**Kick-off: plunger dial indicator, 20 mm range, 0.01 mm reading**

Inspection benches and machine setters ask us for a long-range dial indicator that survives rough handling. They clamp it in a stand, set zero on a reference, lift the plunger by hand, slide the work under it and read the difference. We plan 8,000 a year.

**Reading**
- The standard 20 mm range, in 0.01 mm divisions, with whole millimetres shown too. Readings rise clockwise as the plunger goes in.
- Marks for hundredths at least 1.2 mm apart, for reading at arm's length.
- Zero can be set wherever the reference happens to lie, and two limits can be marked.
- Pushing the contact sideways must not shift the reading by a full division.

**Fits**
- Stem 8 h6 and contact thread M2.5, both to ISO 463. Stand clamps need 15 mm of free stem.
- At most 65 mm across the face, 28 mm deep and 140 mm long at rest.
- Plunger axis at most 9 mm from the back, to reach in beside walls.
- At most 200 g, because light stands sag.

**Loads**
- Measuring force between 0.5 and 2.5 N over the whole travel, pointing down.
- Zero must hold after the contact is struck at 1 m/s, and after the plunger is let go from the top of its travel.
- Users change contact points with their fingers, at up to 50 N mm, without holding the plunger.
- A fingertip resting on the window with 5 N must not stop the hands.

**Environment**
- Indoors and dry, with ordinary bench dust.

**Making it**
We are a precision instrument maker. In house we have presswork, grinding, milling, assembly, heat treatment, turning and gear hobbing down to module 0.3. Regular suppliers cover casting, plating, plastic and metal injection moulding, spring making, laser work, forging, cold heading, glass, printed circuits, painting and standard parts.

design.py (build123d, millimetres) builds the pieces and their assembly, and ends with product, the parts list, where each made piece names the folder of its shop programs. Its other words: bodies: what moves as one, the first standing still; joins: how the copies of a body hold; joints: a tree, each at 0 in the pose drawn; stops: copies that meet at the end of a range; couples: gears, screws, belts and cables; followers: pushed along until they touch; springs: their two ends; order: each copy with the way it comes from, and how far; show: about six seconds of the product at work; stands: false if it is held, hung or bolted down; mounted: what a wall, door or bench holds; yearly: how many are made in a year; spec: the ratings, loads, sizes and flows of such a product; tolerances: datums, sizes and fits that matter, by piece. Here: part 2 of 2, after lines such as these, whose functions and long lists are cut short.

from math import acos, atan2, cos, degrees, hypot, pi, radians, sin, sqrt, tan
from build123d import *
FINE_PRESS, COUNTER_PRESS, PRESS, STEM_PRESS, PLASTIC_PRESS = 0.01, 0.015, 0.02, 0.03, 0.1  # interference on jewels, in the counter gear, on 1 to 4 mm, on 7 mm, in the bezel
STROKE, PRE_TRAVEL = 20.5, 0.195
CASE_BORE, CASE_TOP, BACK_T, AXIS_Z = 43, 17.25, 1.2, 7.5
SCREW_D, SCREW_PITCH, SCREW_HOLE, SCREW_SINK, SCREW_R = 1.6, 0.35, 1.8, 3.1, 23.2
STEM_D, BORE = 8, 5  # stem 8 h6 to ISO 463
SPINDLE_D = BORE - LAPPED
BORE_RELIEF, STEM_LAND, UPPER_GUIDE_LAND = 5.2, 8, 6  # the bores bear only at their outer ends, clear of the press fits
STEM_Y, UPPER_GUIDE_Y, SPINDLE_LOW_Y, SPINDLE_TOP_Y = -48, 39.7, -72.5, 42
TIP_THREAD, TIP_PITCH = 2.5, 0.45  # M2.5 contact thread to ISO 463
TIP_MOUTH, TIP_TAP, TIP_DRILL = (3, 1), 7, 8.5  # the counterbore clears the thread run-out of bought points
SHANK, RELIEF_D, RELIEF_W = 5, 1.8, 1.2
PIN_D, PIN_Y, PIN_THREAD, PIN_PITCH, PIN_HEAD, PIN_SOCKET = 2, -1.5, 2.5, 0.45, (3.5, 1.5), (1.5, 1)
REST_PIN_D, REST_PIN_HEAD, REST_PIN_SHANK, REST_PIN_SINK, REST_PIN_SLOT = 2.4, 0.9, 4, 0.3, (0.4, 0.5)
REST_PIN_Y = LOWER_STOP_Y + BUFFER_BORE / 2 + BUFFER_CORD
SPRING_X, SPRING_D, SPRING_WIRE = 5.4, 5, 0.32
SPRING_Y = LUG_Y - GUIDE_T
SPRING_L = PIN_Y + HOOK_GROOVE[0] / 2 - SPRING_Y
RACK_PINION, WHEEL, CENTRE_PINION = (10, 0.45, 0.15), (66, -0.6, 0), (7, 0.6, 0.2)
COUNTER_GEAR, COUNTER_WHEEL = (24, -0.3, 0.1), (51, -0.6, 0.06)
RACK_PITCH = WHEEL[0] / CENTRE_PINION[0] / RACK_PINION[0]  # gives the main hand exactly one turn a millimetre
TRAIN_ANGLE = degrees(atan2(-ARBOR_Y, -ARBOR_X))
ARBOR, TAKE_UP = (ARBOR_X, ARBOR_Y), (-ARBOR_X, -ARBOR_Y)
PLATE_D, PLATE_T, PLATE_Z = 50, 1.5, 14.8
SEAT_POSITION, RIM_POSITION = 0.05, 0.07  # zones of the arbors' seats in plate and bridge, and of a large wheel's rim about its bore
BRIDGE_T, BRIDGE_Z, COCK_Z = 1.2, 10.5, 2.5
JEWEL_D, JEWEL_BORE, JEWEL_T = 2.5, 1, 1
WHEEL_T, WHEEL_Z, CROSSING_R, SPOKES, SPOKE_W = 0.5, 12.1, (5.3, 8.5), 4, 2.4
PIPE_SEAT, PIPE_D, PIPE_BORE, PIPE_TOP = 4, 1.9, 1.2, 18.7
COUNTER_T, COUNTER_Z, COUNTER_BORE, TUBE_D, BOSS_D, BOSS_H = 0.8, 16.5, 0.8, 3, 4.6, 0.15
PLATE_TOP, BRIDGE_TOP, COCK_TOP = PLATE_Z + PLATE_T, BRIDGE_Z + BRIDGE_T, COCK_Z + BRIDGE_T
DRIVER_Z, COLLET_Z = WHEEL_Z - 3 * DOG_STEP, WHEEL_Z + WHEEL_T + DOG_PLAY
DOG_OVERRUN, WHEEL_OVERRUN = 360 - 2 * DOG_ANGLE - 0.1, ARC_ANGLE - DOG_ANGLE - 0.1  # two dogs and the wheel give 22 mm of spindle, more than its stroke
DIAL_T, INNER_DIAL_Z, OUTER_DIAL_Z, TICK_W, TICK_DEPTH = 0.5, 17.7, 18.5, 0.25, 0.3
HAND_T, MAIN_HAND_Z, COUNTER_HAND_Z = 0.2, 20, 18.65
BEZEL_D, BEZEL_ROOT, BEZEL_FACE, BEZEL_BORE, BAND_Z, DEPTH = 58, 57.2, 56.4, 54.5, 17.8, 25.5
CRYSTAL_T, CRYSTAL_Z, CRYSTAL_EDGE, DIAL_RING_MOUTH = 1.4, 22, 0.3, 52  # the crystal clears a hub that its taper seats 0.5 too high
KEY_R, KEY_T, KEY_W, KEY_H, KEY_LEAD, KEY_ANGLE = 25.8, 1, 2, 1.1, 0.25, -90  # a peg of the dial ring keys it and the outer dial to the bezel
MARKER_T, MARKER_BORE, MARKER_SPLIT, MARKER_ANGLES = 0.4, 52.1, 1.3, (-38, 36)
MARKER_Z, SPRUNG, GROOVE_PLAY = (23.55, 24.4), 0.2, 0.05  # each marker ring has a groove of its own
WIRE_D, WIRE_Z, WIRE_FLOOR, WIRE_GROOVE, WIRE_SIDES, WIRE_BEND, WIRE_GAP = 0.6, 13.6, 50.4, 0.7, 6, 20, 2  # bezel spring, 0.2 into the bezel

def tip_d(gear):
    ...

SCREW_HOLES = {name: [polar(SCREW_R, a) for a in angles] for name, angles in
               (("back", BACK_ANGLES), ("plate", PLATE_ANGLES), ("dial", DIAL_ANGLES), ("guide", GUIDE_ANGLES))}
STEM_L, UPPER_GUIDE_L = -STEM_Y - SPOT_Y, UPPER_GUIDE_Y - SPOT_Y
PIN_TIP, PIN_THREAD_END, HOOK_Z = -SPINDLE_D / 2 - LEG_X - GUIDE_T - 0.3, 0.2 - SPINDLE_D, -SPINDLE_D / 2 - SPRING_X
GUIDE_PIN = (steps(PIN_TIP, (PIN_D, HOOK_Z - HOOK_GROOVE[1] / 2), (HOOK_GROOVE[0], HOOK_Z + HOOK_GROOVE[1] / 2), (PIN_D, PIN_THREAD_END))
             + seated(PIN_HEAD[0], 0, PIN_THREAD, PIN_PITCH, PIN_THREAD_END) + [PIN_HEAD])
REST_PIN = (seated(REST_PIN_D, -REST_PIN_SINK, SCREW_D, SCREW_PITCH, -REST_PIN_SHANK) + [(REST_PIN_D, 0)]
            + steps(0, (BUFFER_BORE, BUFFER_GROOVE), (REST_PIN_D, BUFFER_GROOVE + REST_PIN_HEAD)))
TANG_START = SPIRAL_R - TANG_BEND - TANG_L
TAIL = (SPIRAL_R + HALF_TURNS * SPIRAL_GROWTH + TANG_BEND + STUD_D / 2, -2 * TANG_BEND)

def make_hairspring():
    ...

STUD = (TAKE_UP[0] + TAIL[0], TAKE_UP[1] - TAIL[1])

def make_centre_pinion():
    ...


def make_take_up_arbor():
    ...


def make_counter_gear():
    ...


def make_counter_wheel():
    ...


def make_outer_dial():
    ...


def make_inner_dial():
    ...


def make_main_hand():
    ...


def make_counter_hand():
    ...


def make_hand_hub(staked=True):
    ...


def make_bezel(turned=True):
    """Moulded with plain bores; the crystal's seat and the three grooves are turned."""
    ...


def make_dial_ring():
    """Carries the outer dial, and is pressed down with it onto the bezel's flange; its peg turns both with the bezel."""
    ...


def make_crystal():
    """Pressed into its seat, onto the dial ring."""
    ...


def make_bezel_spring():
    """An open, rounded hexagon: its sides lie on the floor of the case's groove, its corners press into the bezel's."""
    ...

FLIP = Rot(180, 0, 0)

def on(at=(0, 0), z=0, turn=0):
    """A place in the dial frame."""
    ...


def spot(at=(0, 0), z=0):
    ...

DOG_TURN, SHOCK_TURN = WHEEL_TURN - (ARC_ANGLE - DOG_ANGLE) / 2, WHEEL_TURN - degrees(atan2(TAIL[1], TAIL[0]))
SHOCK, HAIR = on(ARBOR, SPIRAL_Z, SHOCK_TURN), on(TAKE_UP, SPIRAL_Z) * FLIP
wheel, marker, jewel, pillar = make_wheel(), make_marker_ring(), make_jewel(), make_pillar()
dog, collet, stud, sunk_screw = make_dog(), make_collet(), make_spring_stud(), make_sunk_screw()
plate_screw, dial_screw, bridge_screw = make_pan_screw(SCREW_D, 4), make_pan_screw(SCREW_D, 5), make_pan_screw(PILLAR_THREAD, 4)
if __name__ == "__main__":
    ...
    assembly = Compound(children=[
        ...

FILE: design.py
        on(ARBOR, WHEEL_Z + WHEEL_T, SHOCK_TURN) * Pos(*TAIL) * stud,  # Spring stud-1
        on(turn=TRAIN_ANGLE) * make_centre_pinion(),  # Centre pinion-1
        on(TAKE_UP) * make_take_up_arbor(),  # Take-up arbor-1
        on(TAKE_UP, WHEEL_Z, TRAIN_ANGLE - 7 * 180 / WHEEL[0]) * wheel,  # Take-up wheel-1
        on(TAKE_UP, COLLET_Z) * collet,  # Collet-2
        HAIR * make_hairspring(),  # Hairspring-1

        on(STUD, PLATE_Z) * FLIP * stud,  # Spring stud-2
        on(TAKE_UP, COUNTER_Z, TRAIN_ANGLE) * make_counter_gear(),  # Counter gear-1
        on(turn=TRAIN_ANGLE + 180) * make_counter_wheel(),  # Counter wheel-1
        on(z=INNER_DIAL_Z) * make_inner_dial(),  # Inner dial-1
        *[on(at, PLATE_TOP + DIAL_T) * dial_screw for at in SCREW_HOLES["dial"]],  # Dial screw
        on(z=COUNTER_HAND_Z + HAND_T, turn=18 * PRE_TRAVEL) * Rot(0, 180, 0) * make_counter_hand(),  # Counter hand-1
        on(z=MAIN_HAND_Z, turn=360 * PRE_TRAVEL) * make_main_hand(),  # Main hand-1
        on() * make_hand_hub(),  # Hand hub-1
        on(z=WIRE_Z) * make_bezel_spring(),  # Bezel spring-1
        on() * make_bezel(),  # Bezel-1
        on(z=OUTER_DIAL_Z) * make_outer_dial(),  # Outer dial-1
        on(z=OUTER_DIAL_Z + DIAL_T, turn=KEY_ANGLE) * make_dial_ring(),  # Dial ring-1
        on(z=CRYSTAL_Z, turn=180) * make_crystal(),  # Crystal-1
        *[on(z=z, turn=a) * marker for z, a in zip(MARKER_Z, MARKER_ANGLES)],  # Marker ring
    ])

FRONT, REAR, UP, DOWN = [0, -1, 0], [0, 1, 0], [0, 0, 1], [0, 0, -1]
SUNK_SCREW = {"bought": "countersunk screw ISO 7046 M1.6x4", "material": "stainless steel 304", "finish": "stainless steel", "grams": 0.07,
              "threads": [{"male": True, "d": SCREW_D, "pitch": SCREW_PITCH, "from": [0, 0, -0.75], "to": [0, 0, -4]}]}


def made(folder, material, finish, **more):
    return {"folder": folder, "material": material, "finish": finish, **more}


def thread(male, start, end, d=TIP_THREAD, pitch=TIP_PITCH):
    """Between two points, or two places on the z axis."""
    start, end = [at if isinstance(at, list) else [0, 0, at] for at in (start, end)]
    return {"male": male, "d": d, "pitch": pitch, "from": start, "to": end}


def spiral(copy, place, inner, outer):
    tang, tail = [list((place * Pos(*at)).position) for at in ((TANG_START, 0), TAIL)]
    return {"copy": copy, "from": [inner, tang], "to": [outer, tail]}


def copies(name, *numbers):
    return [f"{name}-{n}" for n in numbers]


def put(names, way=None, travel=30, **more):
    return {"put": [names] if isinstance(names, str) else names, **({"from": way, "travel": travel} if way else {}), **more}


def hinge(name, parent, at, z, **more):
    return {"name": name, "type": "hinge", "on": parent, "moves": name, "at": spot(at, z), "axis": FRONT, **more}


def seat(at, z, d=JEWEL_D - FINE_PRESS):
    return {"at": [at[0] + d / 2, at[1], z], "size": "H6", "position": SEAT_POSITION}


SHOCK_STAGES = [("first dog", "rack pinion", DOG_OVERRUN, ["Dog-1", "Driver-1"]), ("second dog", "first dog", DOG_OVERRUN, ["Dog-2", "Dog-1"]),
                ("drive wheel", "second dog", WHEEL_OVERRUN, ["Drive wheel-1", "Dog-2"])]

product = {
    "name": "Dial indicator 20 x 0.01 mm",
    "yearly": 8000,
    "pieces": {
        "Case": made("case", "brass C360", "satin chrome"),
        "Back": made("back", "aluminium 5052-H32", "anodised aluminium"),
        "Stem": made("stem", "stainless steel 303", "polished stainless steel"),
        "Upper guide": made("upper_guide", "brass C360", "satin nickel"),
        "Spindle": made("spindle", "stainless steel 420", "polished stainless steel",
                        threads=[thread(False, SPINDLE_TOP_Y, SPINDLE_TOP_Y - TIP_TAP), thread(False, SPINDLE_LOW_Y, SPINDLE_LOW_Y + TIP_TAP),
                                 thread(False, [-BORE / 2, 0, PIN_Y], [BORE / 2, 0, PIN_Y], PIN_THREAD, PIN_PITCH),
                                 thread(False, [0, BORE / 2, REST_PIN_Y], [0, -BORE / 2, REST_PIN_Y], SCREW_D, SCREW_PITCH)]),
        "Guide pin": made("guide_pin", "stainless steel 304", "stainless steel", threads=[thread(True, PIN_THREAD_END, GUIDE_PIN[7][1], PIN_THREAD, PIN_PITCH)]),

        "Rest pin": made("rest_pin", "stainless steel 304", "stainless steel", threads=[thread(True, -REST_PIN_SHANK, REST_PIN[1][1], SCREW_D, SCREW_PITCH)]),
        "Top screw": made("top_screw", "brass C360", "nickel", threads=[thread(True, -RELIEF_W, -SHANK)]),
        "Contact point": made("contact_point", "stainless steel 304", "stainless steel", set=True, threads=[thread(True, -RELIEF_W, -SHANK)]),
        "Slotted guide": made("slotted_guide", "brass C260", "brass"),
        "Return spring": made("return_spring", "spring steel", "steel"),
        "Main plate": made("main_plate", "brass C260", "brass"),
        "Pillar": made("pillar", "brass C360", "brass"),
        "Centre pipe": made("centre_pipe", "brass C360", "brass"),
        "Bridge": made("bridge", "brass C260", "brass"),
        "Rack pinion": made("rack_pinion", "stainless steel 420", "steel"),
        "Drive wheel": made("wheel", "brass C260", "brass"),
        "Take-up wheel": made("wheel", "brass C260", "brass"),
        "Driver": made("driver", "stainless steel 304", "stainless steel"),
        "Dog": made("driver", "stainless steel 304", "stainless steel"),
        "Collet": made("collet", "brass C260", "brass", set=True),
        "Spring stud": made("spring_stud", "brass C260", "brass", set=True),
        "Shock spring": made("shock_spring", "stainless spring steel 301", "steel", flexible=True),
        "Centre pinion": made("centre_pinion", "stainless steel 420", "steel"),
        "Take-up arbor": made("take_up_arbor", "stainless steel 420", "steel"),
        "Hairspring": made("hairspring", "phosphor bronze", "bronze", flexible=True),
        "Counter gear": made("counter_gear", "brass C360", "brass"),
        "Counter wheel": made("counter_wheel", "brass C360", "brass"),
        # The engraved ticks and figures of both dials are wiped full of black after the one coat that is listed
        "Inner dial": made("inner_dial", "aluminium 5052-H32", "#dfe5e8 paint", inside="black paint"),
        "Outer dial": made("outer_dial", "aluminium 5052-H32", "#dfe5e8 paint", inside="black paint"),
        "Counter hand": made("counter_hand", "brass C260", "#c8141e paint"),
        "Main hand": made("main_hand", "aluminium 5052-H32", "#16262b paint"),
        "Hand hub": made("hand_hub", "nickel silver", "nickel silver", set=True),
        "Bezel spring": made("bezel_spring", "stainless spring steel 301", "steel", flexible=True),
        "Bezel": made("bezel", "acetal (POM)", "#1b1b1f plastic"),

        "Dial ring": made("dial_ring", "ABS", "#c4c6c2 plastic"),
        "Crystal": made("crystal", "acrylic", "clear"),
        "Marker ring": made("marker_ring", "nickel silver", "polished nickel silver", flexible=True),
        "Ball": {"bought": "BALL 3"},
        "Buffer": {"bought": "ORING 1.5x1"},
        # Both pins, the top screw, and the plate, guide and bridge screws are set with locking varnish
        "Plate screw": {"bought": "ISO7045 M1.6x4"},
        "Dial screw": {"bought": "ISO7045 M1.6x5"},
        "Bridge screw": {"bought": "ISO7045 M2x4"},
        "Guide screw": SUNK_SCREW,
        "Back screw": SUNK_SCREW,
        "Jewel": {"bought": "ruby hole jewel 1 x 2.5 x 1", "material": "ruby", "finish": "#b0103c plastic", "grams": 0.02},
    },
    "bodies": {
        "frame": ["Case-1"],
        "spindle": ["Spindle-1", "Top screw-1", "Contact point-1", "Ball-1", "Guide pin-1", "Rest pin-1", "Buffer-1"],
        "rack pinion": ["Rack pinion-1", "Driver-1", "Collet-1"],
        "first dog": ["Dog-1"],
        "second dog": ["Dog-2"],
        "drive wheel": ["Drive wheel-1", "Spring stud-1", "Shock spring-1"],
        "main hand": ["Centre pinion-1", "Hand hub-1", "Main hand-1"],
        "take-up": ["Take-up arbor-1", "Take-up wheel-1", "Collet-2", "Hairspring-1", "Counter gear-1"],
        "counter hand": ["Counter wheel-1", "Counter hand-1"],
        "bezel": ["Bezel-1", "Outer dial-1", "Dial ring-1", "Crystal-1"],
        "upper limit": ["Marker ring-1"],
        "lower limit": ["Marker ring-2"],
    },
    "joins": [
        *[[a, b, "press"] for a, b in [
            ("Stem-1", "Case-1"), ("Upper guide-1", "Case-1"), ("Jewel-2", "Centre pipe-1"), ("Spring stud-1", "Drive wheel-1"),
            ("Driver-1", "Rack pinion-1"), ("Collet-1", "Rack pinion-1"), ("Hand hub-1", "Centre pinion-1"), ("Counter hand-1", "Counter wheel-1"),
            ("Dial ring-1", "Bezel-1"), ("Crystal-1", "Bezel-1")]],
        *[[a, "Take-up arbor-1", "press"] for a in ("Take-up wheel-1", "Collet-2", "Counter gear-1")],
        *[[a, "Main plate-1", "press"] for a in copies("Jewel", 1, 3) + copies("Pillar", 1, 2) + ["Centre pipe-1", "Spring stud-2"]],
        ["Spring stud-1", "Shock spring-1", "stake"], ["Collet-2", "Hairspring-1", "stake"],  # their other ends, in other bodies, are staked likewise
        ["Outer dial-1", "Dial ring-1", "glue"],
        *[[a, "Bridge-1", "press"] for a in copies("Jewel", 4, 5, 6)],
        ["Contact point-1", "Ball-1", "stake"],
        ["Hand hub-1", "Main hand-1", "stake"],
    ],
    "joints": [
        {"name": "spindle", "type": "slide", "on": "frame", "moves": "spindle", "at": spot(z=AXIS_Z), "axis": UP, "range": [0, STROKE]},
        hinge("rack pinion", "frame", ARBOR, AXIS_Z),
        *[hinge(name, parent, ARBOR, WHEEL_Z, range=[-overrun, 0]) for name, parent, overrun, _ in SHOCK_STAGES],
        hinge("main hand", "frame", (0, 0), PLATE_Z),
        hinge("take-up", "frame", TAKE_UP, WHEEL_Z),
        hinge("counter hand", "frame", (0, 0), COUNTER_Z),
        hinge("bezel", "frame", (0, 0), WIRE_Z, holds_by=["Bezel spring-1", "Bezel-1"]),
        hinge("upper limit", "bezel", (0, 0), MARKER_Z[0], holds_by=["Marker ring-1", "Bezel-1"]),
        hinge("lower limit", "bezel", (0, 0), MARKER_Z[1], holds_by=["Marker ring-2", "Bezel-1"]),
    ],
    "stops": [
        {"joint": "spindle", "at": 0, "between": ["Buffer-1", "Stem-1"]},
        {"joint": "spindle", "at": STROKE, "between": ["Guide pin-1", "Upper guide-1"]},
        *[{"joint": name, "at": at, "between": pair} for name, _, overrun, pair in SHOCK_STAGES for at in (-overrun, 0)],
    ],
    "couples": [
        {"follows": "rack pinion", "drive": "spindle", "ratio": 360 / RACK_PITCH / RACK_PINION[0], "between": ["Rack pinion-1", "Spindle-1"]},
        # The main hand follows the drive wheel, which turns with the rack pinion except under a blow
        {"follows": "main hand", "drive": "rack pinion", "ratio": -WHEEL[0] / CENTRE_PINION[0], "between": ["Centre pinion-1", "Drive wheel-1"]},
        {"follows": "take-up", "drive": "main hand", "ratio": -CENTRE_PINION[0] / WHEEL[0], "between": ["Take-up wheel-1", "Centre pinion-1"]},
        {"follows": "counter hand", "drive": "take-up", "ratio": -COUNTER_GEAR[0] / COUNTER_WHEEL[0], "between": ["Counter wheel-1", "Counter gear-1"]},
    ],
    "followers": [{"joint": name, "between": pair, "toward": 1} for name, *_, pair in SHOCK_STAGES],
    "springs": [
        {"copy": "Return spring-1", "from": ["frame", spot((SPRING_X, SPRING_Y), AXIS_Z)], "to": ["spindle", spot((SPRING_X, SPRING_Y + SPRING_L), AXIS_Z)]},
        spiral("Hairspring-1", HAIR, "take-up", "frame"),
        spiral("Shock spring-1", SHOCK, "rack pinion", "drive wheel"),
    ],
    "order": [
        put("Case-1"), put("Stem-1", DOWN), put("Upper guide-1", UP),  # then both lands are lapped in line
        put("Slotted guide-1", REAR), put(copies("Guide screw", 1, 2), REAR), put("Spindle-1", DOWN, 100),
        {"group": "rest stop", "steps": [put("Rest pin-1"), put("Buffer-1", REAR, 10)]}, put("@rest stop", REAR),
        put("Guide pin-1", path=[[-15, 0, 0], [0, -30, 0]]), put("Return spring-1", FRONT),
        {"group": "movement", "steps": [
            put("Main plate-1"), put(copies("Pillar", 1, 2) + ["Centre pipe-1"], REAR, 15), put(copies("Jewel", 1, 2, 3), REAR, 15),
            # The shock spring is staked in its collet, wound by its tail, and then staked in its stud
            {"group": "shock gear", "steps": [
                put("Rack pinion-1"), *[put(name, FRONT, 10) for name in ("Driver-1", "Dog-1", "Dog-2")],
                {"group": "wheel", "steps": [put("Drive wheel-1"), put("Spring stud-1", FRONT, 10)]},
                # The collet is pressed onto a forked shim, 4 x DOG_PLAY thick, so that wheel and dogs stay free however thick they come
                *[put(name, FRONT, 10) for name in ("@wheel", "Collet-1", "Shock spring-1")]]},
            {"group": "take-up", "steps": [put("Take-up arbor-1"), *[put(name, FRONT, 10) for name in ("Take-up wheel-1", "Collet-2", "Hairspring-1", "Spring stud-2")]]},
            put("Centre pinion-1", REAR, 15), put("@shock gear", REAR, 15), put("@take-up", REAR, 15),  # the stud is pressed home through a crossing
            {"group": "bridge", "steps": [put("Bridge-1"), put(copies("Jewel", 4, 5, 6), REAR, 15)]},
            put("@bridge", REAR, 20), put(copies("Bridge screw", 1, 2), REAR, 15), put("Counter gear-1", FRONT, 10)]},  # with the rear pivot on an anvil
        put("@movement", FRONT, turn={"at": spot(), "axis": FRONT, "angle": -9}),  # the hairspring is held open by the counter gear until the rack meshes
        put(copies("Plate screw", 1, 2, 3), FRONT), put("Counter wheel-1", FRONT), put("Inner dial-1", FRONT), put(copies("Dial screw", 1, 2, 3), FRONT),
        put("Bezel spring-1", in_place="opened"),
        {"group": "bezel", "steps": [put("Bezel-1"), {"group": "scale", "steps": [put("Outer dial-1"), put("Dial ring-1", FRONT, 15)]}, put("@scale", FRONT, 15)]},
        put("@bezel", FRONT), put("Counter hand-1", FRONT),
        {"group": "hand", "steps": [put("Main hand-1"), put("Hand hub-1", FRONT, 10)]},
        put("@hand", FRONT), put("Crystal-1", FRONT),
        put("Marker ring-1", FRONT), put("Marker ring-2", FRONT),  # each is wound into its groove, one end first
        put("Back-1", REAR), put(copies("Back screw", 1, 2, 3), REAR), put("Top screw-1", UP, 15),
        {"group": "contact", "steps": [put("Contact point-1"), put("Ball-1", DOWN, 10)]},
        put("@contact", DOWN, 15),
    ],
    "show": [
        {"move": {"spindle": PRE_TRAVEL + 1}, "seconds": 1.5},
        {"move": {"spindle": PRE_TRAVEL + 20}, "seconds": 2},
        {"move": {"spindle": 0}, "seconds": 1.5},
        {"move": {"bezel": 360 * PRE_TRAVEL, "upper limit": 15, "lower limit": -15}, "seconds": 1},
        {"move": {"bezel": 0, "upper limit": 0, "lower limit": 0}, "seconds": 1},
    ],
    "tolerances": {
        "Main plate": {"features": [seat(ARBOR, PLATE_T / 2), seat(TAKE_UP, PLATE_T / 2), seat((0, 0), PLATE_T / 2, PIPE_SEAT)]},
        "Bridge": {"features": [seat(ARBOR, COCK_Z - BRIDGE_Z + BRIDGE_T / 2), seat(TAKE_UP, BRIDGE_T / 2), seat((0, 0), BRIDGE_T / 2)]},
        **{name: {"features": [{"at": [tip_d(WHEEL) / 2, 0, WHEEL_T / 2], "position": RIM_POSITION}]} for name in ("Drive wheel", "Take-up wheel")},
        # With the upper guide's H7 land, the spindle's play is 0.010 to 0.027
        "Spindle": {"features": [{"at": [SPINDLE_D / 2, 0, STEM_Y], "size": "h5", "ra": 0.2}]},
        "Stem": {"features": [{"at": [BORE / 2, 0, STEM_L - STEM_LAND / 2], "size": "H6", "ra": 0.2}]},
    },
    "stands": False,
    "mounted": ["Stem-1"],
    "spec": {"size": [None, DEPTH, 127], "grams": 170, "mates": [["Spindle-1", "M2.5"]],
             "work": [{"drive": "spindle", "by": "finger", "out": "main hand", "travel": 360 * STROKE}]},
}
